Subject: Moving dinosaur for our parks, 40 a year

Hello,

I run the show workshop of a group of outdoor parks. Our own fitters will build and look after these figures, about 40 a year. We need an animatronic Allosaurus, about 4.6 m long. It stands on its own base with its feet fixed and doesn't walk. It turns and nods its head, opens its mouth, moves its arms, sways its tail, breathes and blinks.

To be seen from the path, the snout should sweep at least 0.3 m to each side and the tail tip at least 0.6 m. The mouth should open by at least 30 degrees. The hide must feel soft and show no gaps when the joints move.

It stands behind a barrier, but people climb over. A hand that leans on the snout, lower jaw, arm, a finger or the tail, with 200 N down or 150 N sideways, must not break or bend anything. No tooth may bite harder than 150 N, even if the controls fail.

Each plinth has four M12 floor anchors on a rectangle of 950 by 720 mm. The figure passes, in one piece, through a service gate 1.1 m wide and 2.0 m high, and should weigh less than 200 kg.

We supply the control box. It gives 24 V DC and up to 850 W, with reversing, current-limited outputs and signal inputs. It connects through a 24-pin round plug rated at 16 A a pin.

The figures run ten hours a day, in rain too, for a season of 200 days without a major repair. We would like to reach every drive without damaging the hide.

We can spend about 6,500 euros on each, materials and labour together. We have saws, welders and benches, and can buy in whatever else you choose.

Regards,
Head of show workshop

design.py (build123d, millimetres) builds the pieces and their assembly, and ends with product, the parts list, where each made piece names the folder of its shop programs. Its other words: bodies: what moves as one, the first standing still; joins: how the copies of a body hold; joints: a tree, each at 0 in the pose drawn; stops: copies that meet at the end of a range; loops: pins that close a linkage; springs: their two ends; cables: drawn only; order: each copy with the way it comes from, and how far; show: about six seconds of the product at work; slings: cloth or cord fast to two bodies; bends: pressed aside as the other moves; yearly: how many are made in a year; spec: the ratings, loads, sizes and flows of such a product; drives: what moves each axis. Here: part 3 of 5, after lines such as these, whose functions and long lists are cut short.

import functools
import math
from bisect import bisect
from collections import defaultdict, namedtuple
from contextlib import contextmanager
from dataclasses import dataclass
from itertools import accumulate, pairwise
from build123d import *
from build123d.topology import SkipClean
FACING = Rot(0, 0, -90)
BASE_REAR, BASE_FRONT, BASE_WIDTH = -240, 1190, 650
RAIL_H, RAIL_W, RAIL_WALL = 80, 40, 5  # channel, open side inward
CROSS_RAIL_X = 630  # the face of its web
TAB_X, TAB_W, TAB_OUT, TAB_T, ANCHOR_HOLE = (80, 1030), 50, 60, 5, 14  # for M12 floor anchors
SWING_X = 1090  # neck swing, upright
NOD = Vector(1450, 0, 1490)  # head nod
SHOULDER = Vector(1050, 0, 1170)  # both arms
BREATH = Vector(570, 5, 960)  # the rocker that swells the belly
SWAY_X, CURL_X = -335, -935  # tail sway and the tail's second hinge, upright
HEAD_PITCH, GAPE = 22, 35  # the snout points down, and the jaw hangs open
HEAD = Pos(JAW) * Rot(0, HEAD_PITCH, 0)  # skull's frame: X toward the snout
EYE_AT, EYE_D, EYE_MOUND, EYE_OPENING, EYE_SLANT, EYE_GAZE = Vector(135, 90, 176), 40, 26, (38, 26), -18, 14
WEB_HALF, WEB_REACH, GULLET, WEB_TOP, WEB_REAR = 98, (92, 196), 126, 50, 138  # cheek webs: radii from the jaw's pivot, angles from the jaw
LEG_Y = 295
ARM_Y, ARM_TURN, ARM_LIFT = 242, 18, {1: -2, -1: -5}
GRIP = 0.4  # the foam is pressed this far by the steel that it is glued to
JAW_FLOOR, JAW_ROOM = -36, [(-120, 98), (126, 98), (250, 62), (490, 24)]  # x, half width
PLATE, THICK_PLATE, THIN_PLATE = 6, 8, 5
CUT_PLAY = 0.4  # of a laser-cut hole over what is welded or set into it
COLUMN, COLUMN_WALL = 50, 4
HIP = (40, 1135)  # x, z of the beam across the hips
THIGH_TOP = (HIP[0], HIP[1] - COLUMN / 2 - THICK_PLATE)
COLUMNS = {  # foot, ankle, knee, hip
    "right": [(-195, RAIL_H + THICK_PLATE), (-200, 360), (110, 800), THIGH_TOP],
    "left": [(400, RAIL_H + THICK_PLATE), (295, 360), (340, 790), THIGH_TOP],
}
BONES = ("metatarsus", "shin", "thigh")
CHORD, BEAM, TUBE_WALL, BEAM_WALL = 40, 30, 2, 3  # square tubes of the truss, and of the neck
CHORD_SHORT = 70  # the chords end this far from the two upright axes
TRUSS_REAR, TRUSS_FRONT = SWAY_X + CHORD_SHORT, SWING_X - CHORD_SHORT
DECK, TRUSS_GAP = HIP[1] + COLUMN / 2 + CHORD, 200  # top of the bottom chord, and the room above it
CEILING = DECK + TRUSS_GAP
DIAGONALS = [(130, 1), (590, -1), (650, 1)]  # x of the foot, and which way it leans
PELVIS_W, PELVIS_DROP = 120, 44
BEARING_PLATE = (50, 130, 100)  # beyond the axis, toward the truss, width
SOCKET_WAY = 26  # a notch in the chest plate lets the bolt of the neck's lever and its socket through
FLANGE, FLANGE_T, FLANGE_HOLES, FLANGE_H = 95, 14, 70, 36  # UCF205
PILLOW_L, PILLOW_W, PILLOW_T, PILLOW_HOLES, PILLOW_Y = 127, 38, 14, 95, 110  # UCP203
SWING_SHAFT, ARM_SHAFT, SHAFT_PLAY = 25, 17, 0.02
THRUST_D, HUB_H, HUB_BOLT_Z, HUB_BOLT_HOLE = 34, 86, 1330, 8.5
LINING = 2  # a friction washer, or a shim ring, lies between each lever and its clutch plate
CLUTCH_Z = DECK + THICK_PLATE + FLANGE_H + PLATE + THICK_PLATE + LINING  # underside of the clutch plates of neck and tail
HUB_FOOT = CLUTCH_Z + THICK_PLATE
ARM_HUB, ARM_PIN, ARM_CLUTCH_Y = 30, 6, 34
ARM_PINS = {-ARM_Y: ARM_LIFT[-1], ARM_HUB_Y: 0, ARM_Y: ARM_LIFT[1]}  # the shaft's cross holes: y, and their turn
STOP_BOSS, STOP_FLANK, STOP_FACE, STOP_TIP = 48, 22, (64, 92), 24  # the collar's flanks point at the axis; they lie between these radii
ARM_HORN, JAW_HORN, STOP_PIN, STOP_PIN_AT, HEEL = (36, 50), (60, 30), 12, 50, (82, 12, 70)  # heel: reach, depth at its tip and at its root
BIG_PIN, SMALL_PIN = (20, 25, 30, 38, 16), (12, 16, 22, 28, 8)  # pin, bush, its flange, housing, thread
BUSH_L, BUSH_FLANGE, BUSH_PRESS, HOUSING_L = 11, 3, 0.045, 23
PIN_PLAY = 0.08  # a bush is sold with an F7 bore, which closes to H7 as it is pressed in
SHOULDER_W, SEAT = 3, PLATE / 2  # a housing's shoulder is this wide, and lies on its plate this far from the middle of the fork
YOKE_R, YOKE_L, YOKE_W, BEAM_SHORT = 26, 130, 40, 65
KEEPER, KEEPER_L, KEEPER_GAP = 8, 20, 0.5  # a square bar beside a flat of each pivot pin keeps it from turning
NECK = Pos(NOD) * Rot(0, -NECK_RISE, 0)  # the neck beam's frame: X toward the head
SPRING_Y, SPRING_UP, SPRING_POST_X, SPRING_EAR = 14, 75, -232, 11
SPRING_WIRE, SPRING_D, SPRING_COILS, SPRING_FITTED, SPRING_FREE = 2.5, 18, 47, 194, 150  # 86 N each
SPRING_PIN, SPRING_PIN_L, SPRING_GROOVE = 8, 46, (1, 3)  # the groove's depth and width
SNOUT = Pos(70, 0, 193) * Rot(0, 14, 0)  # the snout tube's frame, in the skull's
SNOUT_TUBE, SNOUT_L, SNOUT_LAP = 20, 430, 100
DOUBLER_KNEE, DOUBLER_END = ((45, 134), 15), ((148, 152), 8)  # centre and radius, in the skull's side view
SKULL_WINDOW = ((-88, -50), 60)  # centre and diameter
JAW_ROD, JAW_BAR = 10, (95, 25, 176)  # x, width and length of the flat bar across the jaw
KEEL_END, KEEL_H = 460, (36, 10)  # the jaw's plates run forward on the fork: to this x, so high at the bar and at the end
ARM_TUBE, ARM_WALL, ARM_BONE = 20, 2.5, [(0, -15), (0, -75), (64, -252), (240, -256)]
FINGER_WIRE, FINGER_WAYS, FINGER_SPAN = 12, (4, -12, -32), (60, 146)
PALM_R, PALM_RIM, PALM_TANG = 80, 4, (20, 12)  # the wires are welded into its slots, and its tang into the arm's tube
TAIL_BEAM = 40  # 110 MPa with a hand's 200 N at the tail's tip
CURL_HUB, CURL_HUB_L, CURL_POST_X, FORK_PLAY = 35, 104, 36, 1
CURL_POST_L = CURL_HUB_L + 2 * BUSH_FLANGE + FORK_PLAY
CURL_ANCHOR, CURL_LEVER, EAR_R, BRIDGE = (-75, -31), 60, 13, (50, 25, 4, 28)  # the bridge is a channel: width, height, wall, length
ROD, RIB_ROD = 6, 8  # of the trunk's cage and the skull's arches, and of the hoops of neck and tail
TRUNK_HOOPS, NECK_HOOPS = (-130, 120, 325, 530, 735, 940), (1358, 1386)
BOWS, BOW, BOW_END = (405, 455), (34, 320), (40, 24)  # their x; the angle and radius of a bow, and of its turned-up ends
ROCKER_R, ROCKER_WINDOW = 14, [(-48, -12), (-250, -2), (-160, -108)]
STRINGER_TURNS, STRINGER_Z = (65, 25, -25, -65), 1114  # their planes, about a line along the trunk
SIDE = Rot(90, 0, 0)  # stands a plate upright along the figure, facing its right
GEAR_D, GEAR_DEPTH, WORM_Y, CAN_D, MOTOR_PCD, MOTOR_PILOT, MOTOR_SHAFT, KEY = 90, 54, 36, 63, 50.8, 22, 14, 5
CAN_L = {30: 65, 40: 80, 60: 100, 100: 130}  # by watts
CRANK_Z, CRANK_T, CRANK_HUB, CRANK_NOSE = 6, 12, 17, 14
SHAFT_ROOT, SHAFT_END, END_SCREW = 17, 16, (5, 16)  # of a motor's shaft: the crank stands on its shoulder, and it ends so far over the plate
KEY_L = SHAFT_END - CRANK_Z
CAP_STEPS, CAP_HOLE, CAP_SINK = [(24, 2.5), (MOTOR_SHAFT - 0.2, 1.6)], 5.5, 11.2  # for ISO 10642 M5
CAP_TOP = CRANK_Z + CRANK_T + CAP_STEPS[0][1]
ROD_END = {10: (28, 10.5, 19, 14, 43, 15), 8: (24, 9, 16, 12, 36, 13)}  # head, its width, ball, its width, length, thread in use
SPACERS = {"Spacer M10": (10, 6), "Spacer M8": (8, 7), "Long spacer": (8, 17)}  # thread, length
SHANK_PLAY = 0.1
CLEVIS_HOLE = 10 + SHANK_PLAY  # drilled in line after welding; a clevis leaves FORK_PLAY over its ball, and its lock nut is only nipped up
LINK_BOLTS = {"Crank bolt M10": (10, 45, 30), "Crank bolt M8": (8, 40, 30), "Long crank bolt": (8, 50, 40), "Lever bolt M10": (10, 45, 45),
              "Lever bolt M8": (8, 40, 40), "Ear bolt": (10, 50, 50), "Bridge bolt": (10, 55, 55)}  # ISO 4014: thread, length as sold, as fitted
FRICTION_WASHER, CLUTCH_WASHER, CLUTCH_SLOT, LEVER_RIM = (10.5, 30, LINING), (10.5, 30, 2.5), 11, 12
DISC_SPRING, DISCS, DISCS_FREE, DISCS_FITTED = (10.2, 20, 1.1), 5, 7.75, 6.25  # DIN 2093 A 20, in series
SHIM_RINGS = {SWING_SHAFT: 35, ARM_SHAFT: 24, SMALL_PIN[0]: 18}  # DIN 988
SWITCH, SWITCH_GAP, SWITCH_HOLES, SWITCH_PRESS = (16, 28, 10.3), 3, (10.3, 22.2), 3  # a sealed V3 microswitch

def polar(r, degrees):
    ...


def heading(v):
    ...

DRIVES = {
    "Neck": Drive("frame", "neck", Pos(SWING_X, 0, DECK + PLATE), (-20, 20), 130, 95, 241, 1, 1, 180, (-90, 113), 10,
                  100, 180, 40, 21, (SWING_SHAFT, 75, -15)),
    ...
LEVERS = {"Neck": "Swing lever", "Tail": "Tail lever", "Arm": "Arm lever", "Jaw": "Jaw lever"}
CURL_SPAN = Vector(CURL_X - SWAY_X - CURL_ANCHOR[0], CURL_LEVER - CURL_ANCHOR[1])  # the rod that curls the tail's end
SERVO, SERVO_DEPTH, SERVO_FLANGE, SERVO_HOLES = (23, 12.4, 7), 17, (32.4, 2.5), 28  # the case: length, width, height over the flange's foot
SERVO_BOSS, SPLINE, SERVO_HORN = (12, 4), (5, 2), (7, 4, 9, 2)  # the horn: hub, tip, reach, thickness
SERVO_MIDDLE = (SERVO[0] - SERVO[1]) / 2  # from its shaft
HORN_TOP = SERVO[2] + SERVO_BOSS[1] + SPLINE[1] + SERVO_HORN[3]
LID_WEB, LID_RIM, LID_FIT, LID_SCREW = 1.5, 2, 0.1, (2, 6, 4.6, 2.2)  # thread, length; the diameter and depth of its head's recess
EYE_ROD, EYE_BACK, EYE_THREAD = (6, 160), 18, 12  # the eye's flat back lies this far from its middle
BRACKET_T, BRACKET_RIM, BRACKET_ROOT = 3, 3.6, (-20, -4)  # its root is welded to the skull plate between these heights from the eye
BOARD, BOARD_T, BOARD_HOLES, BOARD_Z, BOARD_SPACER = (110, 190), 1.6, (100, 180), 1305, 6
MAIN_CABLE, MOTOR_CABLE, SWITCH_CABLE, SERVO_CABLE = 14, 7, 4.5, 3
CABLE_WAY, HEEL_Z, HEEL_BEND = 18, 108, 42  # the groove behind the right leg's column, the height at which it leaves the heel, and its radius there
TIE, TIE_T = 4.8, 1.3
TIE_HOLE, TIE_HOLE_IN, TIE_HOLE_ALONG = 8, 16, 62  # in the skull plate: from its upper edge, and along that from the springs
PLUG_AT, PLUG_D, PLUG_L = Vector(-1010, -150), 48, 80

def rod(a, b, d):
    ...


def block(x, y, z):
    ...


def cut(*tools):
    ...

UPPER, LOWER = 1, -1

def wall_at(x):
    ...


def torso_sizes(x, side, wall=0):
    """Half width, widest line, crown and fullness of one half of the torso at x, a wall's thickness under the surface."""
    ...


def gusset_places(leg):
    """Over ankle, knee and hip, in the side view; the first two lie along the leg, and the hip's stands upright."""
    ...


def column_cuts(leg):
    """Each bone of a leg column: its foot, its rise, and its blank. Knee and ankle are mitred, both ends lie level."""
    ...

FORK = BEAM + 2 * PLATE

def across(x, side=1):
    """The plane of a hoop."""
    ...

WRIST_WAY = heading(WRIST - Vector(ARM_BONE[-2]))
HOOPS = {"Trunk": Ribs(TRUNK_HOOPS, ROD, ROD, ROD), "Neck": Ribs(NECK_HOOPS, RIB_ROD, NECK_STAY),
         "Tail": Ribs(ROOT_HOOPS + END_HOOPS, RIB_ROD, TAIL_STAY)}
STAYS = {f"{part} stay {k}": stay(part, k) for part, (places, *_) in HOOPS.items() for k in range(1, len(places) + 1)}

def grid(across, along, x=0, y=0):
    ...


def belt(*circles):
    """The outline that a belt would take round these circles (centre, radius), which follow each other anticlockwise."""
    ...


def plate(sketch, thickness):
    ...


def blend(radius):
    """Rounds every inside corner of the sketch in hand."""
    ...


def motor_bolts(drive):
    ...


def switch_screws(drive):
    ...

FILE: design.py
def make_pelvis_plate():
    """It straddles the hip beam and ties both chords; the board is screwed to the right one."""
    top = CEILING + CHORD - 8 - HIP[1]
    with BuildSketch() as s:
        with Locations((0, COLUMN / 2 - PELVIS_DROP)):
            RectangleRounded(PELVIS_W, top - COLUMN / 2 + PELVIS_DROP, 10, align=(Align.CENTER, Align.MIN))
        Rectangle(COLUMN + CUT_PLAY, COLUMN, mode=Mode.SUBTRACT)
        with Locations((0, BOARD_Z - HIP[1])):
            SlotOverall(BOARD[1], PELVIS_W / 2, rotation=90, mode=Mode.SUBTRACT)
        with Locations(*grid(*BOARD_HOLES, y=BOARD_Z - HIP[1])):
            Circle(3 / 2, mode=Mode.SUBTRACT)
    return plate(s, THIN_PLATE)


def make_bearing_plate(kind):
    """Under or over a flange bearing; X points away from the truss."""
    beyond, back, width = BEARING_PLATE
    pillow = SHOULDER.X - SWING_X
    with BuildSketch() as s:
        with Locations(((beyond - back) / 2, 0)):
            RectangleRounded(beyond + back, width, (width - FLANGE_HOLES) / 2)
        if kind == "chest":
            with Locations((pillow, 0)):
                RectangleRounded(PILLOW_L + 6, 2 * PILLOW_Y + PILLOW_W + 6, 10)
            with Locations(*grid(PILLOW_HOLES, 2 * PILLOW_Y, pillow)):
                Circle(11 / 2, mode=Mode.SUBTRACT)
            with Locations(DRIVES["Neck"].tip):
                Circle(SOCKET_WAY / 2, mode=Mode.SUBTRACT)
        if kind == "tail":
            with Locations(Pos(-CURL_ANCHOR[0], -CURL_ANCHOR[1]) * Rot(0, 0, heading(-CURL_SPAN))):
                with Locations((-BRIDGE[3] / 2, 0)):
                    RectangleRounded(2 * (BRIDGE[3] + 2), BRIDGE[0] + 12, 6)
                Circle(CLEVIS_HOLE / 2, mode=Mode.SUBTRACT)
        with Locations(*grid(FLANGE_HOLES, FLANGE_HOLES)):
            Circle(11 / 2, mode=Mode.SUBTRACT)
        Circle(SWING_SHAFT / 2 + 3, mode=Mode.SUBTRACT)
    return plate(s, THICK_PLATE)


def motor_holes(drive):
    """Centres and sizes of the holes for a motor and its home switch."""
    return [(drive.motor, MOTOR_PILOT + CUT_PLAY), *((p, 6.6) for p in motor_bolts(drive)), *((p, 3) for p in switch_screws(drive))]


def make_motor_plate(name):
    drive = DRIVES[name]
    way, length = drive.foot
    with BuildSketch() as s:
        Circle(GEAR_D / 2)
        Rectangle(length, GEAR_D, way, align=(Align.MIN, Align.CENTER))
        for at, d in motor_holes(drive):
            with Locations(at - drive.motor):
                Circle(d / 2, mode=Mode.SUBTRACT)
    return plate(s, PLATE)


def make_lever(name):
    """Its bore is reamed, and the clutch's bolt stands in the middle of its slot."""
    drive = DRIVES[name]
    (bore, radius, _), way = drive.clutch, heading(drive.bolt)
    with BuildSketch() as s:
        with BuildLine(mode=Mode.PRIVATE):
            slot = CenterArc((0, 0), radius, way - drive.slip, 2 * drive.slip)
        add(belt(((0, 0), bore / 2 + LEVER_RIM), (drive.tip, 1.5 * drive.thread)))
        SlotArc(slot, FRICTION_WASHER[1])
        Polygon((0, 0), *(slot @ k for k in (0, 0.25, 0.5, 0.75, 1)), align=None)
        blend(20)
        SlotArc(slot, CLUTCH_SLOT, mode=Mode.SUBTRACT)
        with Locations(drive.tip):
            Circle(drive.thread / 2, mode=Mode.SUBTRACT)
        Circle(bore / 2, mode=Mode.SUBTRACT)
    return plate(s, THICK_PLATE)


def clutch_holes(drive):
    """For the shaft, and for the clutch's bolt."""
    Circle(drive.clutch[0] / 2 + CUT_PLAY, mode=Mode.SUBTRACT)
    with Locations(drive.bolt):
        Circle(10 / 2, mode=Mode.SUBTRACT)


def make_clutch_plate(name):
    """It is welded under the hub of neck or tail; its horns stand to either side of the post."""
    drive, post = DRIVES[name], {"Neck": 180, "Tail": 0}[name]
    with BuildSketch() as s:
        add(belt(((0, 0), STOP_BOSS), (drive.bolt, FRICTION_WASHER[1] / 2)))
        for side, stop in zip((1, -1), drive.stops):
            tip = Vector(STOP_FACE[1], side * STOP_TIP)
            root = polar(STOP_BOSS - 1, heading(tip) + side * math.degrees(math.acos(STOP_BOSS / tip.length)))
            with Locations(Rot(0, 0, post + side * STOP_FLANK - stop)):
                Polygon(*[(0, 0), (tip.X, 0), tip, root][::side], align=None)
        blend(12)
        clutch_holes(drive)
    return plate(s, THICK_PLATE)


def make_stop_collar():
    """It straddles a post; its origin lies on the axis, and X points away from the truss."""
    flank = [*(polar(r, 180 - STOP_FLANK) for r in STOP_FACE), Vector(-CHORD_SHORT - CHORD + 4, CHORD / 2 + 6)]
    with BuildSketch() as s:
        Polygon(*flank, *((p.X, -p.Y) for p in flank[::-1]), align=None)
        with Locations((-CHORD_SHORT, 0)):
            Rectangle(CHORD, CHORD + CUT_PLAY, align=(Align.MAX, Align.CENTER), mode=Mode.SUBTRACT)
    return plate(s, THICK_PLATE)


def make_arm_clutch_plate():
    """It is welded to the middle hub of the arms' shaft; Y points down, and its horns up at the chest plate."""
    drive, high = DRIVES["Arm"], SHOULDER.Z - DECK
    with BuildSketch() as s:
        add(belt(((0, 0), ARM_SHAFT / 2 + LEVER_RIM), (drive.bolt, FRICTION_WASHER[1] / 2)))
        for side, stop in zip((1, -1), drive.stops):
            corners = (ARM_HORN[0], high), (ARM_HORN[1], high), (ARM_HORN[1], high + STOP_TIP / 2)
            horn = [Vector(side * x, y).rotate(Axis.Z, -stop) for x, y in corners]
            Polygon(*[(0, 0), *horn, drive.bolt][::side], align=None)
        blend(5)
        clutch_holes(drive)
    return plate(s, THICK_PLATE)


def make_yoke_plate():
    """Two of them make the fork at the end of the neck beam, and two that of the breathing hanger."""
    with BuildSketch() as s:
        add(belt(((0, 0), YOKE_R), ((-BEAM_SHORT, YOKE_R - YOKE_W / 2), YOKE_W / 2)))
        with Locations((-BEAM_SHORT, YOKE_R)):
            Rectangle(YOKE_L - BEAM_SHORT, YOKE_W, align=(Align.MAX, Align.MAX))
        Circle(BIG_PIN[0] / 2, mode=Mode.SUBTRACT)
    return plate(s, PLATE)


def make_spring_post():
    with BuildSketch() as s:
        Rectangle(2 * SPRING_Y + 18, SPRING_UP - BEAM / 2 + 10, align=(Align.CENTER, Align.MIN))
        fillet(s.vertices().group_by(Axis.Y)[-1], 6)
        with Locations(*((y, SPRING_UP - BEAM / 2) for y in (SPRING_Y, -SPRING_Y))):
            Circle(6.6 / 2, mode=Mode.SUBTRACT)
    return plate(s, PLATE)


def in_skull(place):
    """A place of the figure, as a point of the skull's side view."""
    p = (HEAD.inverse() * place).position
    return Vector(p.X, p.Z)


SKULL_NOD, SKULL_LEVER, SKULL_SPRING = (in_skull(p)
                                        for p in (Pos(NOD), DRIVES["Nod"].frame * Pos(DRIVES["Nod"].tip), NECK * Pos(0, 0, SPRING_UP)))


def skull_edge():
    """The skull plate's upper edge over the hole for a cable tie: X runs forward along it, Y out of the plate."""
    span = DRIVES["Jaw"].motor - SKULL_SPRING
    way = heading(span) + math.degrees(math.asin((GEAR_D / 2 - SPRING_EAR) / span.length))
    return Pos(SKULL_SPRING) * Rot(0, 0, way) * Pos(TIE_HOLE_ALONG, SPRING_EAR)


def doubler_outline():
    return belt((SKULL_NOD, YOKE_R), DOUBLER_KNEE) + belt(DOUBLER_KNEE, DOUBLER_END)


STOP_PINS = [Vector(STOP_PIN_AT, side * (JAW_HORN[1] + STOP_PIN) / 2).rotate(Axis.Z, heading(DRIVES["Jaw"].tip) + stop)
             for side, stop in zip((-1, 1), DRIVES["Jaw"].stops)]

def make_skull_plate():
    """The head's backbone: it carries both pivots, the nod lever, the heels, the jaw's motor and stop pins, and the snout tube."""
    jaw, (reach, tip, root) = DRIVES["Jaw"], HEEL
    rear, front = (in_skull(HEAD * SNOUT * Pos(x, 0, -SNOUT_TUBE / 2)) for x in (0, SNOUT_LAP))
    heels = [[in_skull(NECK * Rot(0, stop, 0) * Pos(x, 0, side * (BEAM / 2 + z)))
              for x, z in ((0, 0), (-reach, 0), (-reach, tip), (0, root))][::-side] for side, stop in zip((-1, 1), DRIVES["Nod"].stops)]
    with BuildSketch() as s:
        add(belt((SKULL_NOD, YOKE_R), (SKULL_LEVER, 16), ((0, 0), YOKE_R - 4), ((jaw.motor.X + 85, jaw.motor.Y + 20), 20),
                 (jaw.motor, GEAR_D / 2), (SKULL_SPRING, SPRING_EAR)))
        Polygon((-20, GULLET - 10), (front.X, front.Y - 18), front, rear, (-20, jaw.motor.Y + 30), align=None)
        for heel in heels:
            Polygon(*heel, align=None)
        add(doubler_outline())
        blend(10)
        for at, d in [*motor_holes(jaw), (SKULL_NOD, BIG_PIN[3] + CUT_PLAY), ((0, 0), SMALL_PIN[3] + CUT_PLAY),
                      (SKULL_LEVER, DRIVES["Nod"].thread), (SKULL_SPRING, SPRING_PIN + CUT_PLAY), SKULL_WINDOW,
                      *((at, STOP_PIN + CUT_PLAY) for at in STOP_PINS), ((skull_edge() * Pos(0, -TIE_HOLE_IN)).position, TIE_HOLE)]:
            with Locations(at):
                Circle(d / 2, mode=Mode.SUBTRACT)
    return plate(s, PLATE)


def make_skull_doubler():
    """A strap, welded all round, that carries a sideways push from the snout tube to the nod's bush: 80 MPa with a hand's 150 N."""
    with BuildSketch() as s:
        add(doubler_outline())
        blend(10)
        with Locations(SKULL_NOD):
            Circle((BIG_PIN[3] + CUT_PLAY) / 2, mode=Mode.SUBTRACT)
    return plate(s, THICK_PLATE)


def servo_screws():
    return [(SERVO_MIDDLE + s * SERVO_HOLES / 2, 0) for s in (1, -1)]


def make_eye_bracket():
    """The servo drops into its notch. The origin lies on the eyelid's axis, X points to the skull plate and Y up."""
    root, half, low = EYE_AT.Y - PLATE / 2, SERVO_HOLES / 2 + BRACKET_RIM, -SERVO[1] / 2 - 2 * BRACKET_RIM
    with BuildSketch() as s:
        Polygon((SERVO_MIDDLE - half, low), *((root, y) for y in BRACKET_ROOT), *((SERVO_MIDDLE + k * half, SERVO[1] / 2) for k in (1, -1)), align=None)
        fillet(s.vertices().group_by(Axis.X)[0], 2)
        with Locations((SERVO_MIDDLE, -(SERVO[1] + CUT_PLAY) / 2)):
            Rectangle(SERVO[0] + CUT_PLAY, 2 * SERVO[1], align=(Align.CENTER, Align.MIN), mode=Mode.SUBTRACT)
        with Locations(*servo_screws()):
            Circle(2 / 2, mode=Mode.SUBTRACT)
    return plate(s, BRACKET_T)


def bow_seats():
    """Where the bows cross the breathing rocker, from its pivot: they lie on the inside of the belly."""
    return [Vector(x - BREATH.X, torso_sizes(x, LOWER, wall_at(x))[2] + RIB_ROD / 2 - BREATH.Z) for x in BOWS]


def make_breathing_rocker():
    drive = DRIVES["Breath"]
    with BuildSketch() as s:
        add(belt(((0, 0), YOKE_R), (drive.tip, ROCKER_R), *((seat + Vector(0, ROCKER_R), ROCKER_R) for seat in bow_seats())))
        add(belt(*((corner, ROCKER_R / 2) for corner in ROCKER_WINDOW)), mode=Mode.SUBTRACT)
        for seat in bow_seats():
            add(belt(*((seat - Vector(0, drop), (RIB_ROD + CUT_PLAY) / 2) for drop in (0, RIB_ROD))), mode=Mode.SUBTRACT)
        for at, d in [((0, 0), BIG_PIN[3] + CUT_PLAY), (drive.tip, drive.thread)]:
            with Locations(at):
                Circle(d / 2, mode=Mode.SUBTRACT)
    return plate(s, PLATE)


JAW_DECK = JAW_FLOOR - GRIP + JAW_ROD + THIN_PLATE  # top of the bar across the jaw


def make_jaw_plate():
    """A cheek of the jaw's fork, with the horn behind the pivot and a keel before it; in the jaw's frame. The right one carries the clutch."""
    jaw, (x, width, _) = DRIVES["Jaw"], JAW_BAR
    bolt, step, rest = jaw.bolt.rotate(Axis.Z, GAPE), x + width / 2 + 1, JAW_DECK - THIN_PLATE
    with BuildSketch() as s:
        add(belt(((0, 0), YOKE_R - 4), (bolt, FRICTION_WASHER[1] / 2)))
        with Locations(Rot(0, 0, heading(jaw.tip) + GAPE)):
            Rectangle(*JAW_HORN, align=(Align.MIN, Align.CENTER))
        Polygon((0, JAW_DECK), (step, JAW_DECK), (step, rest), (KEEL_END, rest), (KEEL_END, rest + KEEL_H[1]), (step, rest + KEEL_H[0]),
                (0, -JAW_DECK), align=None)
        with Locations(bolt):
            Circle(10 / 2, mode=Mode.SUBTRACT)
        Circle(SMALL_PIN[0] / 2, mode=Mode.SUBTRACT)
    return plate(s, PLATE)


def make_curl_cheek():
    """Two of them cap the curl post, and make the fork at the end of the tail beam."""
    with BuildSketch() as s:
        Rectangle(CURL_POST_X + TAIL_BEAM, TAIL_BEAM + 6, align=(Align.MIN, Align.CENTER))
        Circle(TAIL_BEAM / 2 + 3)
        Circle(BIG_PIN[0] / 2, mode=Mode.SUBTRACT)
    return plate(s, PLATE)


def make_curl_ear():
    """Two of them stand on the curl hub's left face, with the rod end between them."""
    with BuildSketch() as s:
        add(belt(((0, CURL_HUB / 2), CURL_HUB / 2), ((0, CURL_LEVER), EAR_R)))
        Rectangle(2 * CURL_HUB, CURL_HUB, mode=Mode.SUBTRACT)
        with Locations((0, CURL_LEVER)):
            Circle(CLEVIS_HOLE / 2, mode=Mode.SUBTRACT)
    return plate(s, PLATE)


def palm_outline():
    fan = [polar(PALM_R, way) + polar(s * (FINGER_WIRE / 2 + PALM_RIM), way + 90) for way in FINGER_WAYS[::-1] for s in (-1, 1)]
    return [polar(ARM_TUBE / 2, WRIST_WAY - 90), *fan, polar(ARM_TUBE / 2, WRIST_WAY + 90)]


def make_palm():
    with BuildSketch() as s:
        Polygon(*palm_outline(), align=None)
        with Locations(Rot(0, 0, WRIST_WAY)):
            Rectangle(*PALM_TANG, align=(Align.MAX, Align.CENTER))
        with Locations(*(Rot(0, 0, way) * Pos(FINGER_SPAN[0], 0) for way in FINGER_WAYS)):
            Rectangle(PALM_R, FINGER_WIRE + CUT_PLAY, align=(Align.MIN, Align.CENTER), mode=Mode.SUBTRACT)
    return plate(s, THICK_PLATE)


KEYWAY = MOTOR_SHAFT / 2 + 2.3  # DIN 6885, key 5 x 5


def make_crank(name):
    """The keyway looks away from the pin, and the bore's lead-in toward the motor."""
    drive = DRIVES[name]
    with BuildPart() as p:
        with BuildSketch():
            add(belt(((0, 0), CRANK_HUB), ((drive.crank, 0), CRANK_NOSE)))
            with Locations((drive.crank, 0)):
                Circle(drive.thread / 2, mode=Mode.SUBTRACT)
        extrude(amount=CRANK_T)
        with Locations((0, 0, CRANK_T)):
            CounterSinkHole(MOTOR_SHAFT / 2, MOTOR_SHAFT / 2 + LEAD_IN, counter_sink_angle=90)  # H7
        Box(KEYWAY, KEY, 2 * CRANK_T, align=(Align.MAX, Align.CENTER, Align.CENTER), mode=Mode.SUBTRACT)
    return p.part


# ---------------------------------------------------------------- turned pieces

LEAD_IN = 0.5


def turned(steps, bore=0):
    """A round piece along Z, from steps (diameter, length), with a lead-in at both ends."""
    with BuildPart() as p:
        for (d, length), z in zip(steps, accumulate((length for _, length in steps), initial=0)):
            with BuildSketch(Plane.XY.offset(z)):
                Circle(d / 2)
                if bore:
                    Circle(bore / 2, mode=Mode.SUBTRACT)
            extrude(amount=length)
        ends = p.edges().filter_by(GeomType.CIRCLE).group_by(Axis.Z)
        chamfer(ends[0] + ends[-1], LEAD_IN)
    return p.part


SWING_SHAFT_Z = (DECK + THICK_PLATE + 2, CEILING - THICK_PLATE - 2)
ARM_SHAFT_HALF = ARM_Y + ARM_HUB / 2


def make_swing_shaft():
    with BuildPart() as p:
        add(turned([(SWING_SHAFT - SHAFT_PLAY, SWING_SHAFT_Z[1] - SWING_SHAFT_Z[0])]))
        cut(rod((0, -CHORD, HUB_BOLT_Z - SWING_SHAFT_Z[0]), (0, CHORD, HUB_BOLT_Z - SWING_SHAFT_Z[0]), HUB_BOLT_HOLE))
    return p.part


def make_arm_shaft():
    with BuildPart() as p:
        add(turned([(ARM_SHAFT - SHAFT_PLAY, 2 * ARM_SHAFT_HALF)]))
        cut(*(Pos(0, 0, ARM_SHAFT_HALF + y) * rod(polar(-ARM_SHAFT, -turn), polar(ARM_SHAFT, -turn), ARM_PIN) for y, turn in ARM_PINS.items()))
    return p.part


def make_thrust_ring():
    return turned([(THRUST_D, PLATE)], SWING_SHAFT + 0.5)


def make_spring_pin():
    """Each spring's hook lies in a groove."""
    depth, width = SPRING_GROOVE
    end, groove = (SPRING_PIN, SPRING_PIN_L / 2 - SPRING_Y - width / 2), (SPRING_PIN - 2 * depth, width)
    return turned([end, groove, (SPRING_PIN, 2 * SPRING_Y - width), groove, end])


def make_spacer(name):
    """Hardened to 40 HRC. Its bore has no chamfer, so that the ball's whole face bears on it."""
    thread, length = SPACERS[name]
    with BuildPart() as p:
        add(turned([(2 * thread, length)]))
        Hole((thread + SHANK_PLAY) / 2)
    return p.part


def housing_steps(pin):
    return [(pin[3] + 2 * SHOULDER_W, HOUSING_L / 2 - SEAT), (pin[3], HOUSING_L / 2 + SEAT)]


def make_bush_housing(pin):
    """Its shoulder sets it square on its plate; the bore is reamed to H7 after welding."""
    return turned(housing_steps(pin), pin[1])


def make_crank_cap():
    """It clamps the crank on the shaft's shoulder, and shuts in the key; z = 0 is its outer face."""
    with BuildPart() as p:
        add(turned(CAP_STEPS, CAP_HOLE))
        with Locations(Rot(180, 0, 0)):
            CounterSinkHole(CAP_HOLE / 2, CAP_SINK / 2, counter_sink_angle=90)
    return p.part


# Each pivot pin, the width of its fork, and what its shank carries beyond the fork: the jaw's lever, with a little end play
PIVOT_PINS = {"Large": (BIG_PIN, FORK, 0), "Small": (SMALL_PIN, FORK, LINING + THICK_PLATE + 0.2), "Curl": (BIG_PIN, CURL_POST_L + 2 * PLATE, 0)}


def pin_steps(size):
    """Head, shank, thread relief and thread."""
    (d, *_, thread), fork, beyond = PIVOT_PINS[size]
    return [(d + 8, 8), (d - PIN_PLAY, fork + beyond), (0.8 * thread, thread / 4), (thread, thread + 3)]


def pin_flats(size):
    return {20: 24, 12: 17}[PIVOT_PINS[size][0][0]]


def make_pivot_pin(size):
    steps = pin_steps(size)
    with BuildPart() as p:
        add(turned(steps))
        with Locations(*((0, s * (pin_flats(size) / 2 + 5), steps[0][1] / 2) for s in (1, -1))):
            Box(40, 10, steps[0][1], mode=Mode.SUBTRACT)
    return p.part


def make_board():
    with BuildSketch() as s:
        Rectangle(*BOARD)
        with Locations(*grid(*BOARD_HOLES)):
            Circle(3.2 / 2, mode=Mode.SUBTRACT)
    return plate(s, BOARD_T)


def make_spring():
    with BuildSketch() as s:
        Circle(SPRING_D / 2)
        Circle(SPRING_D / 2 - SPRING_WIRE, mode=Mode.SUBTRACT)
    return plate(s, SPRING_FITTED)


# ---------------------------------------------------------------- bought pieces

HEXAGON = {6: (10, 4, 3.2, 5.2), 8: (13, 5.3, 4, 6.8), 10: (16, 6.4, 5, 8.4), 16: (24, 10, 8, 14.8)}  # flats, head, thin nut, nut
WASHER = {8: (8.4, 16, 1.6), 10: (10.5, 20, 2)}


def hexagon(d, height):
    flats = HEXAGON[d][0]
    with BuildPart() as p:
        with BuildSketch():
            RegularPolygon(flats / 2, 6, major_radius=False)
        extrude(amount=height)
    return p.part


def make_bolt(d, length):
    with BuildPart() as p:
        add(hexagon(d, HEXAGON[d][1]))
        add(rod((0, 0, 0), (0, 0, -length), d))
    return p.part


def make_nut(d, kind="nut"):
    *_, thin, full = HEXAGON[d]
    with BuildPart() as p:
        add(hexagon(d, thin if kind == "thin" else full))
        if kind == "lock":
            add(rod((0, 0, full), (0, 0, full + 0.3 * d), HEXAGON[d][0] - 1))
        cut(rod((0, 0, 0), (0, 0, 2 * d), d))
    return p.part


def make_ring(bore, d, length):
    with BuildPart() as p:
        Cylinder(d / 2, length, align=(Align.CENTER, Align.CENTER, Align.MIN))
        Hole(bore / 2)
    return p.part


def make_cap_screw(d, length):
    with BuildPart() as p:
        add(rod((0, 0, 0), (0, 0, d), 1.5 * d + 1))
        add(rod((0, 0, 0), (0, 0, -length), d))
    return p.part


def make_countersunk_screw(d, length):
    with BuildPart() as p:
        Cone(d / 2, CAP_SINK / 2, (CAP_SINK - d) / 2, align=(Align.CENTER, Align.CENTER, Align.MAX))
        add(rod((0, 0, 0), (0, 0, -length), d))
    return p.part


def make_link_bolt(name):
    d, _, length = LINK_BOLTS[name]
    return make_bolt(d, length)


def make_shim_ring(bore):
    return make_ring(bore + 0.1, SHIM_RINGS[bore], LINING)


def make_disc_springs():
    """The stack as fitted, with its outer rim on z = 0."""
    bore, d, thick = DISC_SPRING
    pitch, land = DISCS_FITTED / DISCS, 0.5
    with BuildPart() as p:
        with BuildSketch(Plane.XZ):
            for k in range(DISCS):
                low, high, inward = (d / 2, bore / 2, -land) if k % 2 == 0 else (bore / 2, d / 2, land)
                with Locations((0, k * pitch)):
                    Polygon(*[(low, 0), (low + inward, 0), (high, pitch - thick), (high, pitch), (high - inward, pitch), (low, thick)]
                            [::1 if inward > 0 else -1], align=None)
        revolve(axis=Axis.Z)
    return p.part


def make_stud(d, length):
    """A set screw or a threaded rod, from z = 0 down."""
    with BuildPart() as p:
        Cylinder(d / 2, length, align=(Align.CENTER, Align.CENTER, Align.MAX))
    return p.part


def make_roll_pin():
    """Drawn nearly as fitted; it is 0.4 larger when free."""
    return make_ring(0.6 * ARM_PIN, ARM_PIN + 0.04, ARM_HUB)


def make_key():
    with BuildPart() as p:
        with BuildSketch(Plane.YZ):
            Rectangle(KEY, KEY_L)
        extrude(amount=KEY)
    return p.part


def make_bush(pin):
    """Flanged, self-lubricating; the flange stands on z = 0."""
    d, outside, flange, *_ = pin
    with BuildPart() as p:
        add(rod((0, 0, 0), (0, 0, BUSH_FLANGE), flange))
        add(rod((0, 0, 0), (0, 0, -BUSH_L), outside + BUSH_PRESS))
        Hole(d / 2)
    return p.part


INSERTS = {SWING_SHAFT: (34, 40, 34, 14, 15), ARM_SHAFT: (27, 33, 31, 13, 14)}  # ring, race, width, race from the rear, set screw from the race


def insert(shaft, play=0):
    """A bearing's inner ring about its race, which lies at z = 0."""
    ring_d, race, width, rear, _ = INSERTS[shaft]
    return rod((0, 0, -rear), (0, 0, width - rear), ring_d + 2 * play) + rod((0, 0, -6 - play), (0, 0, 6 + play), race + 2 * play)


def make_inner_ring(shaft):
    with BuildPart() as p:
        add(insert(shaft))
        Hole(shaft / 2)
        cut(rod((0, 0, INSERTS[shaft][4]), (shaft, 0, INSERTS[shaft][4]), 6))
    return p.part


FLANGE_RACE = FLANGE_H - INSERTS[SWING_SHAFT][2] + INSERTS[SWING_SHAFT][3]


def make_flange_bearing():
    with BuildPart() as p:
        with BuildSketch():
            RectangleRounded(FLANGE, FLANGE, (FLANGE - FLANGE_HOLES) / 2)
            with Locations(*grid(FLANGE_HOLES, FLANGE_HOLES)):
                Circle(6, mode=Mode.SUBTRACT)
        extrude(amount=FLANGE_T)
        add(rod((0, 0, 0), (0, 0, 27), 68))
        cut(Pos(0, 0, FLANGE_RACE) * insert(SWING_SHAFT, 0.05), rod((0, 0, 0), (0, 0, 6), 56))
    return p.part


def make_pillow_block():
    """About its shaft, which lies along Z; the foot is toward -Y."""
    height = DECK - SHOULDER.Z
    with BuildPart() as p:
        with BuildSketch(Plane.XZ.offset(height - PILLOW_T)):
            RectangleRounded(PILLOW_L, PILLOW_W, 8)
            with Locations(*((s * PILLOW_HOLES / 2, 0) for s in (1, -1))):
                Circle(6.5, mode=Mode.SUBTRACT)
        extrude(amount=PILLOW_T)
        with BuildSketch():
            Circle(height)
            Rectangle(2 * height, height, align=(Align.CENTER, Align.MAX))
        extrude(amount=10, both=True)
        cut(insert(ARM_SHAFT, 0.05))
    return p.part


SOCKET, WORM = Vector(-30, 0, -GEAR_DEPTH - 6), Vector(0, WORM_Y, -34)  # mouth of a motor's plug, and the middle of its worm


def make_gearmotor(watts):
    """Its feet stand on z = 0, with the output shaft toward +Z and the can along X."""
    feet = [polar(MOTOR_PCD / 2, a) for a in (0, 120, 240)]
    with BuildPart() as p:
        add(rod((0, 0, -10), (0, 0, -GEAR_DEPTH), GEAR_D))
        add(rod(WORM - Vector(40, 0), WORM + Vector(50, 0), 38))
        add(rod(WORM + Vector(50, 0), WORM + Vector(50 + CAN_L[watts], 0), CAN_D))
        fillet(p.edges().group_by(Axis.X)[-1], 6)
        add(rod((0, 0, -10), (0, 0, 4), MOTOR_PILOT))
        add([rod(at, at + Vector(0, 0, -10), 14) for at in feet])
        add(block((SOCKET.X, SOCKET.X + 30), (-11, 11), (SOCKET.Z - 6, SOCKET.Z + 6)))
        cut(*(rod(at, at + Vector(0, 0, -14), 6) for at in feet), rod((0, 0, -40), (0, 0, 4), SHAFT_ROOT + 0.04),
            rod((0, 0, -40), (0, 0, -20), 60))
    return p.part


END_THREAD = ((0, 0, PLATE + SHAFT_END), (0, 0, PLATE + SHAFT_END - 14))


def make_motor_shaft():
    """With its worm wheel, its shoulder and a tapped end; the keyseat looks toward -X."""
    with BuildPart() as p:
        add(rod((0, 0, -39.9), (0, 0, PLATE + SHAFT_END), MOTOR_SHAFT - SHAFT_PLAY))
        chamfer(p.edges().group_by(Axis.Z)[-1], LEAD_IN)
        add(rod((0, 0, -39.9), (0, 0, PLATE + CRANK_Z), SHAFT_ROOT - SHAFT_PLAY))
        add(rod((0, 0, -39.9), (0, 0, -20.1), 59))
        cut(Pos(KEYWAY_PLAY - KEYWAY, 0, PLATE + SHAFT_END - KEY_L / 2) * make_key(), rod(*END_THREAD, END_SCREW[0]))
    return p.part


KEYWAY_PLAY = 0.3


def make_rod_end(thread):
    head, width, ball, _, length, used = ROD_END[thread]
    with BuildPart() as p:
        Cylinder(head / 2, width)
        add(block((0, head / 2 + 3), (-width / 2, width / 2), (-width / 2, width / 2)))
        add(rod((head / 2 + 3, 0, 0), (length, 0, 0), 1.5 * thread))
        Sphere(ball / 2 + 0.03, mode=Mode.SUBTRACT)
        cut(rod((length - used - 5, 0, 0), (length, 0, 0), thread))
    return p.part


def make_rod_end_ball(thread):
    _, _, ball, width, *_ = ROD_END[thread]
    with BuildPart() as p:
        Sphere(ball / 2)
        Box(ball, ball, width, mode=Mode.INTERSECT)
        Hole(thread / 2 + 0.02)
    return p.part


def rod_length(link, thread):
    return round(link) - 2 * (ROD_END[thread][4] - ROD_END[thread][5])


def make_switch():
    """About the point that the crank's nose passes; X points away from the motor."""
    with BuildSketch() as s:
        with Locations((SWITCH_GAP + SWITCH[0] / 2, 0)):
            RectangleRounded(*SWITCH[:2], 2)
            with Locations(*((k * SWITCH_HOLES[0] / 2, k * SWITCH_HOLES[1] / 2) for k in (1, -1))):
                Circle(3.1 / 2, mode=Mode.SUBTRACT)
    return plate(s, SWITCH[2])


def make_switch_leaf():
    line = [(SWITCH_GAP - 0.4, -12), (SWITCH_GAP - 0.4, -9), (-SWITCH_PRESS, -1), (-SWITCH_PRESS, 1), (1 - SWITCH_PRESS, 5)]
    with BuildPart() as p:
        with BuildSketch(Plane.XY.offset(SWITCH[2] - 6)):
            Polygon(*line, *((x + 0.4, y) for x, y in line[::-1]), align=None)
        extrude(amount=6, dir=(0, 0, 1))
    return p.part


EYE_BOLT = (6, 14, 6, 50)  # DIN 444: thread, eye, bore, length


def make_eye_bolt():
    d, eye, bore, length = EYE_BOLT
    with BuildPart() as p:
        add(rod((0, -d / 2, 0), (0, d / 2, 0), eye))
        add(rod((0, 0, 0), (0, 0, -length), d))
        cut(rod((0, -d, 0), (0, d, 0), bore))
    return p.part


def make_eye():
    """It looks along Z; a threaded insert lies in its flat back."""
    with BuildPart() as p:
        Sphere(EYE_D / 2)
        split(bisect_by=Plane.XY.offset(-EYE_BACK))
        cut(rod((0, 0, -EYE_BACK), (0, 0, EYE_THREAD - EYE_BACK), EYE_ROD[0]))
    return p.part


def make_servo():
    """About its shaft; z = 0 is the foot of its flange."""
    with BuildPart() as p:
        with BuildSketch(Plane.XY.offset(-SERVO_DEPTH)):
            with Locations((SERVO_MIDDLE, 0)):
                RectangleRounded(*SERVO[:2], 1)
        extrude(amount=SERVO_DEPTH + SERVO[2])
        with BuildSketch():
            with Locations((SERVO_MIDDLE, 0)):
                RectangleRounded(SERVO_FLANGE[0], SERVO[1], 1)
            with Locations(*servo_screws()):
                Circle(2.2 / 2, mode=Mode.SUBTRACT)
        extrude(amount=SERVO_FLANGE[1])
        add(rod((0, 0, 0), (0, 0, SERVO[2] + SERVO_BOSS[1]), SERVO_BOSS[0]))
        cut(rod((0, 0, -0.05), (0, 0, HORN_TOP), SPLINE[0] + 0.04))
    return p.part


def horn_outline(out=0):
    hub, tip, reach, _ = SERVO_HORN
    return belt(((0, 0), hub / 2 + out), ((reach, 0), tip / 2 + out))


HORN_THREAD = ((0, 0, HORN_TOP), (0, 0, HORN_TOP - LID_SCREW[1]))


def make_servo_output():
    """The splined shaft, with its horn along X."""
    with BuildPart() as p:
        extrude(Pos(0, 0, HORN_TOP) * horn_outline(), amount=SERVO_HORN[3], dir=(0, 0, -1))
        add(rod((0, 0, 0), (0, 0, HORN_TOP), SPLINE[0]))
        cut(rod(*HORN_THREAD, LID_SCREW[0]))
    return p.part


def make_cable_tie(wide, high, corner, cable):
    """Round a section along Z, and the cables on its +X face."""
    with BuildPart() as p:
        with BuildSketch():
            with Locations((cable / 2, 0)):
                RectangleRounded(wide + cable + 2 * TIE_T, high + 2 * TIE_T, corner + TIE_T)
                RectangleRounded(wide + cable, high, corner, mode=Mode.SUBTRACT)
        extrude(amount=TIE / 2, both=True)
    return p.part


TIE_SPAN = TIE_HOLE_IN - math.sqrt(TIE_HOLE ** 2 - TIE ** 2) / 2  # from the skull plate's edge to where the tie lies in its hole
TIE_LOOPS = {"Cable tie": (CHORD, CHORD, 2 * TUBE_WALL, MOTOR_CABLE + 0.5),
             "Long cable tie": (COLUMN, COLUMN, 2 * COLUMN_WALL, (CABLE_WAY + MAIN_CABLE) / 2 + 0.3),
             "Wide cable tie": (CHORD + MOTOR_CABLE + 0.5, CHORD, 2 * TUBE_WALL, MOTOR_CABLE + 0.5),
             "Beam cable tie": (BEAM, BEAM, 2 * BEAM_WALL, MOTOR_CABLE + 0.5),
             "Motor cable tie": (CAN_D, CAN_D, CAN_D / 2 - 0.1, MOTOR_CABLE + 0.5),
             "Short cable tie": (PLATE + 2 * SWITCH_CABLE + 1, TIE_SPAN, 2, MOTOR_CABLE - SWITCH_CABLE)}


def make_plug():
    """A keyed circular plug with its locking nut, along X from the cable's end."""
    with BuildPart() as p:
        add(rod((0, 0, 0), (18, 0, 0), MAIN_CABLE + 7))
        add(rod((18, 0, 0), (PLUG_L, 0, 0), PLUG_D - 8))
        add(rod((PLUG_L - 22, 0, 0), (PLUG_L - 6, 0, 0), PLUG_D))
        cut(rod((PLUG_L - 10, 0, 0), (PLUG_L, 0, 0), PLUG_D - 12))
        add(block((PLUG_L - 10, PLUG_L), (-1.5, 1.5), (PLUG_D / 2 - 8, PLUG_D / 2 - 5)))
    return p.part


# ---------------------------------------------------------------- putting it together

AT, BODIES, JOINS, ORDER = defaultdict(list), defaultdict(list), [], [[]]
UP, DOWN, AHEAD, BEHIND, LEFT, RIGHT = (0, 0, 1), (0, 0, -1), (1, 0, 0), (-1, 0, 0), (0, 1, 0), (0, -1, 0)
OVER = Rot(180, 0, 0)
SIDES = {"left": 1, "right": -1}


def world(point, frame=Location()):
    return [round(v, 3) + 0 for v in (FACING * frame * Pos(*point)).position]


def along(frame, way=UP):
    """A way in that frame, as a way in the figure's."""
    return (frame * Pos(*way)).position - frame.position


def lay(piece, body, place, **joins):
    """Names the next copy of a piece, and joins it to others: weld=[...], glue=[...]."""
    AT[piece].append(FACING * place)
    name = f"{piece}-{len(AT[piece])}"
    BODIES[body].append(name)
    JOINS.extend([name, other, kind] for kind, others in joins.items() for other in others)
    return name


def put(copies, way, travel=80):
    """A list of ways is a path of several moves, from the place outward."""
    ORDER[-1].append({"put": copies, **({"path": [world(move) for move in way]} if isinstance(way, list)
                                        else {"from": world(way), "travel": travel})})


def fit(piece, body, place, way=None, travel=80, **joins):
    """One step of the assembly; without a way, the piece comes along its own Z."""
    name = lay(piece, body, place, **joins)
    put([name], along(place) if way is None else way, travel)
    return name


@contextmanager
def aside(group):
    """The steps inside are done on the bench."""
    ORDER.append([])
    yield
    steps = ORDER.pop()
    ORDER[-1].append({"group": group, "steps": steps})


def standing(origin, x_dir, z_dir):
    return Location(Plane(origin, x_dir=x_dir, z_dir=z_dir))


def mirrored(place, side):
    """The same place on that side, for a piece that is symmetric about its own XZ plane."""
    plane = Plane(place)
    return standing(*((v.X, side * v.Y, v.Z) for v in (plane.origin, plane.x_dir, plane.z_dir)))


STAY_OF = {}


def weld_stays(part, places, body, beams):
    for x in places:
        name = f"{part} stay {HOOPS[part].places.index(x) + 1}"
        start, way, *_ = STAYS[name]
        STAY_OF[x] = fit(name, body, standing(start, way, AHEAD), RIGHT if way == UP else DOWN, 60, weld=beams)


def weld_hoops(part, places, body):
    """Each hoop is two bows, which meet above and below. Gives the right bows and the left ones."""
    right, left = [], []
    for x in places:
        name = f"{part} hoop {HOOPS[part].places.index(x) + 1}"
        ways = [[(0, s * 28, 0), (0, 0, 900)] for s in (-1, 1)] if x in TRUNK_HOOPS[1:3] else (RIGHT, LEFT)  # from above, between the legs
        right.append(fit(name, body, across(x, -1), ways[0], 250, weld=[STAY_OF[x]]))
        left.append(fit(name, body, across(x), ways[1], 250, weld=right[-1:] + [STAY_OF[x]] * (part != "Trunk")))
    return right, left


def weld_cage():
    """The trunk's hoops, and the stringers over them."""
    right, left = weld_hoops("Trunk", TRUNK_HOOPS, "frame")
    return [fit(f"Stringer {k}", "frame", Pos(0, 0, STRINGER_Z) * Rot(a, 0, 0),
                UP if turn > 0 else [(0, 0, -90), (0, -s * 20, -30), (0, 0, -230)], 350, weld=bows)
            for k, turn in enumerate(STRINGER_TURNS, 1) for a, bows, s in ((turn, left, 1), (180 - turn, right, -1))]


def weld_ribs(part, places, body, beam):
    """Stays and hoops of a moving length."""
    weld_stays(part, places, body, [beam])
    return sum(weld_hoops(part, places, body), [])


def weld_base():
    z = RAIL_H / 2
    rails = [fit("Long rail", "frame", standing((x, s * BASE_WIDTH / 2, z), (s, 0, 0), (0, -s, 0)), UP)
             for s, x in ((1, BASE_REAR), (-1, BASE_FRONT))]
    for s, x in ((1, BASE_FRONT), (-1, BASE_REAR)):
        fit("End rail", "frame", standing((x, s * BASE_WIDTH / 2, z), (0, -s, 0), (-s, 0, 0)), UP, 100, weld=rails)
    fit("Cross rail", "frame", standing((CROSS_RAIL_X, RAIL_W - BASE_WIDTH / 2, z), LEFT, BEHIND), UP, 100, weld=rails)
    for rail, s in zip(rails, (1, -1)):
        for x in TAB_X:
            fit("Anchor tab", "frame", Pos(x, s * BASE_WIDTH / 2, 0) * Rot(0, 0, 90 - 90 * s), (0, s, 0), weld=[rail])
    return rails


def weld_legs(rails):
    columns, caps = {}, []
    for rail, (leg, s) in zip(rails, SIDES.items()):
        bones = [fit("Foot plate", "frame", Pos(COLUMNS[leg][0][0], s * LEG_Y, RAIL_H) * Rot(0, 0, 90 - 90 * s), weld=[rail])]
        for bone, (foot, rise, _) in zip(BONES, column_cuts(leg)):
            bones.append(fit(f"{leg.title()} {bone}", "frame", Pos(foot.X, s * LEG_Y, foot.Y) * Rot(0, -rise, 0), UP, weld=bones[-1:]))
        columns[leg] = bones[1:]
        caps.append(fit("Hip plate", "frame", Pos(THIGH_TOP[0], s * LEG_Y, THIGH_TOP[1]), weld=bones[-1:]))
    hip = fit("Hip beam", "frame", standing((HIP[0], -LEG_Y - COLUMN / 2, HIP[1]), LEFT, UP), weld=caps)
    for leg, s in SIDES.items():
        bones = [*columns[leg], hip]
        for k, place in enumerate(gusset_places(leg)):
            for face in (1, -1) if k < 2 else (1,):
                y = s * (LEG_Y + face * (COLUMN + THIN_PLATE) / 2) + THIN_PLATE / 2
                fit("Gusset", "frame", Pos(0, y, 0) * SIDE * place, (0, s * face, 0), weld=bones[k:k + 2])
    return hip, columns


AXES = {"Neck": Pos(SWING_X, 0, 0), "Tail": Pos(SWAY_X, 0, 0) * Rot(0, 0, 180)}  # X points away from the truss
CURL_ENDS = Vector(SWAY_X + CURL_ANCHOR[0], CURL_ANCHOR[1]), Vector(CURL_X, CURL_LEVER)
ANCHOR = Pos(CURL_ENDS[0]) * Pos(0, 0, DECK + THICK_PLATE) * Rot(0, 0, heading(CURL_SPAN))  # on the tail plate; X runs along the curl rod


def weld_truss(hip):
    bottom = fit("Chord", "frame", Pos(TRUSS_REAR, 0, DECK - CHORD / 2), weld=[hip])
    for name, way in (("Neck", UP), ("Tail", UP), ("Arm", RIGHT), ("Breath", LEFT)):
        fit(f"{name} motor plate", "frame", DRIVES[name].frame * Pos(DRIVES[name].motor) * Pos(0, 0, -PLATE), way, weld=[bottom])
    under = []
    for axis, lower in zip(AXES.values(), ("Chest plate", "Tail plate")):
        floor = fit(lower, "frame", axis * Pos(0, 0, DECK), weld=[bottom])
        post = fit("Post", "frame", axis * standing((-CHORD_SHORT - CHORD / 2, 0, DECK + THICK_PLATE), UP, AHEAD), UP, weld=[floor])
        fit("Stop collar", "frame", axis * Pos(0, 0, CLUTCH_Z), along(axis, AHEAD), 45, weld=[post])
        if lower == "Tail plate":
            fit("Curl bridge", "frame", ANCHOR * Pos(-BRIDGE[3] / 2, 0, BRIDGE[1]) * OVER, UP, 30, weld=[floor])
        under.append(fit("Top bearing plate", "frame", axis * Pos(0, 0, CEILING - THICK_PLATE), weld=[post]))
    for x, lean in DIAGONALS:
        under.append(fit("Diagonal", "frame", Pos(x, 0, DECK) * Rot(0, 0, 90 - 90 * lean) * Rot(0, -45, 0), UP, weld=[bottom]))
    top = fit("Chord", "frame", Pos(TRUSS_REAR, 0, CEILING + CHORD / 2), weld=under)
    for y in (CHORD / 2 + THIN_PLATE, -CHORD / 2):
        fit("Pelvis plate", "frame", Pos(HIP[0], y, HIP[1]) * SIDE, UP, 60, weld=[hip, bottom, top])
    weld_stays("Trunk", TRUNK_HOOPS, "frame", [bottom, top])
    return bottom, top


def bearing(housing, ring, body, place, race, way, travel=60):
    pair = [lay(housing, "frame", place), lay(ring, body, place * Pos(0, 0, race))]
    put(pair, way, travel)
    return place * Pos(0, 0, race)


def lock(body, ring, shaft):
    """The set screw of a bearing's inner ring."""
    fit("Set screw M6", body, ring * standing((shaft / 2 - SHAFT_PLAY / 2 + 6, 0, INSERTS[shaft][4]), LEFT, AHEAD), travel=12)

def bolt_down(place, foot, head_on_foot):
    """An M10 bolt and its lock nut through a plate and a bearing's foot, with a washer on the foot, whose face is z = 0 of that place."""
    near, far = place * Pos(0, 0, WASHER[10][2]), place * Pos(0, 0, -foot - THICK_PLATE) * OVER
    fit("Washer M10", "frame", place, travel=8)
    fit("Bolt M10x40", "frame", near if head_on_foot else far, travel=44)
    fit("Lock nut M10", "frame", far if head_on_foot else near, travel=18)


def flange_bearings(name):
    rings = []
    for face in (Pos(0, 0, DECK + THICK_PLATE), Pos(0, 0, CEILING - THICK_PLATE) * OVER):
        place = AXES[name] * face
        turn = Rot(0, 0, 90)
        rings.append(bearing("Flange bearing", "Flange bearing ring", DRIVES[name].moves, place * turn, FLANGE_RACE, LEFT, 110))
        for x, y in grid(FLANGE_HOLES, FLANGE_HOLES):
            bolt_down(place * Pos(x, y, FLANGE_T), FLANGE_T, False)
    return rings


def fit_clutch(name, face, way, wall):
    """The lever and its clutch, on a plate of that wall. Its face lies so far along the drive's Z, and looks that way (1 or -1)."""
    drive = DRIVES[name]
    plate_face = drive.frame * Pos(0, 0, face)
    turn = Location() if way > 0 else OVER
    bolt = plate_face * Pos(drive.bolt) * turn
    fit(f"Shim ring {drive.clutch[0]}", drive.moves, plate_face * turn, travel=10)
    fit("Friction washer", drive.moves, bolt, travel=10)
    fit(LEVERS[name], drive.moves, plate_face * Pos(0, 0, LINING if way > 0 else -LINING - THICK_PLATE), along(bolt), 20)
    z = LINING + THICK_PLATE
    for piece, high in (("Friction washer", LINING), ("Clutch washer", CLUTCH_WASHER[2]), ("Disc springs", DISCS_FITTED)):
        fit(piece, drive.moves, bolt * Pos(0, 0, z), travel=10)
        z += high
    fit("Bolt M10x35", drive.moves, bolt * Pos(0, 0, z), travel=40)
    fit("Thin nut M10", drive.moves, bolt * Pos(0, 0, -wall) * OVER, travel=10)


def weld_hub(name):
    drive = DRIVES[name]
    foot = fit(f"{name} clutch plate", drive.moves, drive.frame * Pos(0, 0, CLUTCH_Z - drive.frame.position.Z))
    return fit("Swing hub", drive.moves, AXES[name] * standing((0, 0, HUB_FOOT), UP, AHEAD), UP, weld=[foot])


def swing_clutch(name):
    fit_clutch(name, CLUTCH_Z - DRIVES[name].frame.position.Z, -1, THICK_PLATE)


def hang(name, rings):
    """Sets the neck or the tail between its bearings, and drops the shaft through."""
    body, axis = DRIVES[name].moves, AXES[name]
    fit("Thrust ring", body, axis * Pos(0, 0, DECK + THICK_PLATE + FLANGE_H), travel=20)
    put([f"@{body}"], along(axis, AHEAD), 120)
    fit("Swing shaft", body, axis * Pos(0, 0, SWING_SHAFT_Z[0]), travel=200)
    fit("Bolt M8x55", body, axis * standing((0, -CHORD / 2, HUB_BOLT_Z), AHEAD, RIGHT), travel=60)
    fit("Lock nut M8", body, axis * standing((0, CHORD / 2, HUB_BOLT_Z), AHEAD, LEFT), travel=20)
    for ring in rings:
        lock(body, ring, SWING_SHAFT)


def weld_housing(size, body, middle, on):
    return fit(f"{size} bush housing", body, middle * Pos(0, 0, HOUSING_L / 2) * OVER, along(middle), 30, weld=[on])


def press_bushes(size, body, middle, housing, length=HOUSING_L):
    for turn in (Location(), OVER):
        fit(f"{size} bush", body, middle * turn * Pos(0, 0, length / 2), travel=20, press=[housing])


def weld_keeper(size, body, middle, cheek):
    beside, fork = (pin_flats(size) + KEEPER) / 2 + KEEPER_GAP, PIVOT_PINS[size][1]
    fit("Pin keeper", body, middle * Pos(-KEEPER_L / 2, beside, (fork + KEEPER) / 2), travel=20, weld=[cheek])


def pin_through(size, body, middle):
    """A pivot pin from the frame's +Z side, with its lock nut; where it carries a lever, the nut clamps a washer on its shoulder."""
    (*_, thread), fork, beyond = PIVOT_PINS[size]
    far = middle * OVER * Pos(0, 0, fork / 2 + beyond)
    fit(f"{size} pivot pin", body, middle * Pos(0, 0, fork / 2 + pin_steps(size)[0][1]) * OVER, along(middle), round(fork + beyond) + 33)
    if beyond:
        fit(f"Washer M{thread}", body, far, travel=20)
        far *= Pos(0, 0, WASHER[thread][2])
    fit(f"Lock nut M{thread}", body, far, travel=30)


# Ways out between the hoops, after a part has left its seat
MOTOR_WAYS = {"Tail": [(-100, 0, 0), (0, 0, -400)], "Arm": [(0, 0, -30), (250, 0, 0), (0, 0, -300)], "Breath": [(-85, 0, 0), (0, 320, 0)]}
CRANK_WAYS = {"Neck": [(0, 400, 100)]}
LINK_WAYS = {"Tail": [(4, 20, 0), (-100, 0, 0), (0, 300, 0)], "Neck": [(0, 30, 0), (200, 0, 0), (0, 200, 0)],
             "Nod": [(0, -45, 20), (-200, -30, 0), (0, -250, 0)], "Curl": [(-60, 10, 0), (0, 30, 0), (-540, 110, 0)],
             "Arm": [(0, 0, -45), (150, 0, 0), (0, 0, -300)]}


def mount_motor(name):
    """The gearmotor on its plate, the home switch, and the crank on its key."""
    drive, crank = DRIVES[name], f"{name.lower()} crank"
    case, shaft = drive.frame * drive.case, drive.frame * Pos(drive.motor) * Rot(0, 0, drive.crank_way)
    lift = [along(shaft) * 20, *CRANK_WAYS.get(name, [])]
    put([lay(f"{name} motor", drive.on, case), lay(f"{name} motor shaft", crank, shaft * Pos(0, 0, -PLATE))],
        [along(case, DOWN) * 32, *MOTOR_WAYS.get(name, [])])
    for at in motor_bolts(drive):
        fit("Bolt M6x16", drive.on, drive.frame * Pos(at), travel=20)
    switch = drive.frame * drive.switch
    put([lay("Home switch", drive.on, switch), lay("Home switch leaf", drive.on, switch)], lift)
    for at in switch_screws(drive):
        fit("Screw M3x16", drive.on, drive.frame * Pos(at) * Pos(0, 0, SWITCH[2]), lift)
    fit("Key", crank, shaft * Pos(KEYWAY_PLAY - KEYWAY, 0, SHAFT_END - KEY_L / 2), along(shaft, BEHIND), 8)
    fit(f"{name} crank", crank, shaft * Pos(0, 0, CRANK_Z + CRANK_T) * OVER, lift)
    fit("Crank cap", crank, shaft * Pos(0, 0, CAP_TOP) * OVER, lift)
    fit("Countersunk screw M5x16", crank, shaft * Pos(0, 0, CAP_TOP), lift)


# Where a rod end is bolted: side of the link's plane on which the spacer and the wall lie, spacer, bolt, wall, a lock nut behind the wall,
# and the cheek of a clevis under the bolt's head
End = namedtuple("End", "body point side spacer bolt wall nut cheek", defaults=(0, False, 0))


def seat_of(end, eye, thread):
    """The face of the ball that the bolt comes from."""
    return eye * (OVER if end.side > 0 else Location()) * Pos(0, 0, ROD_END[thread][3] / 2)
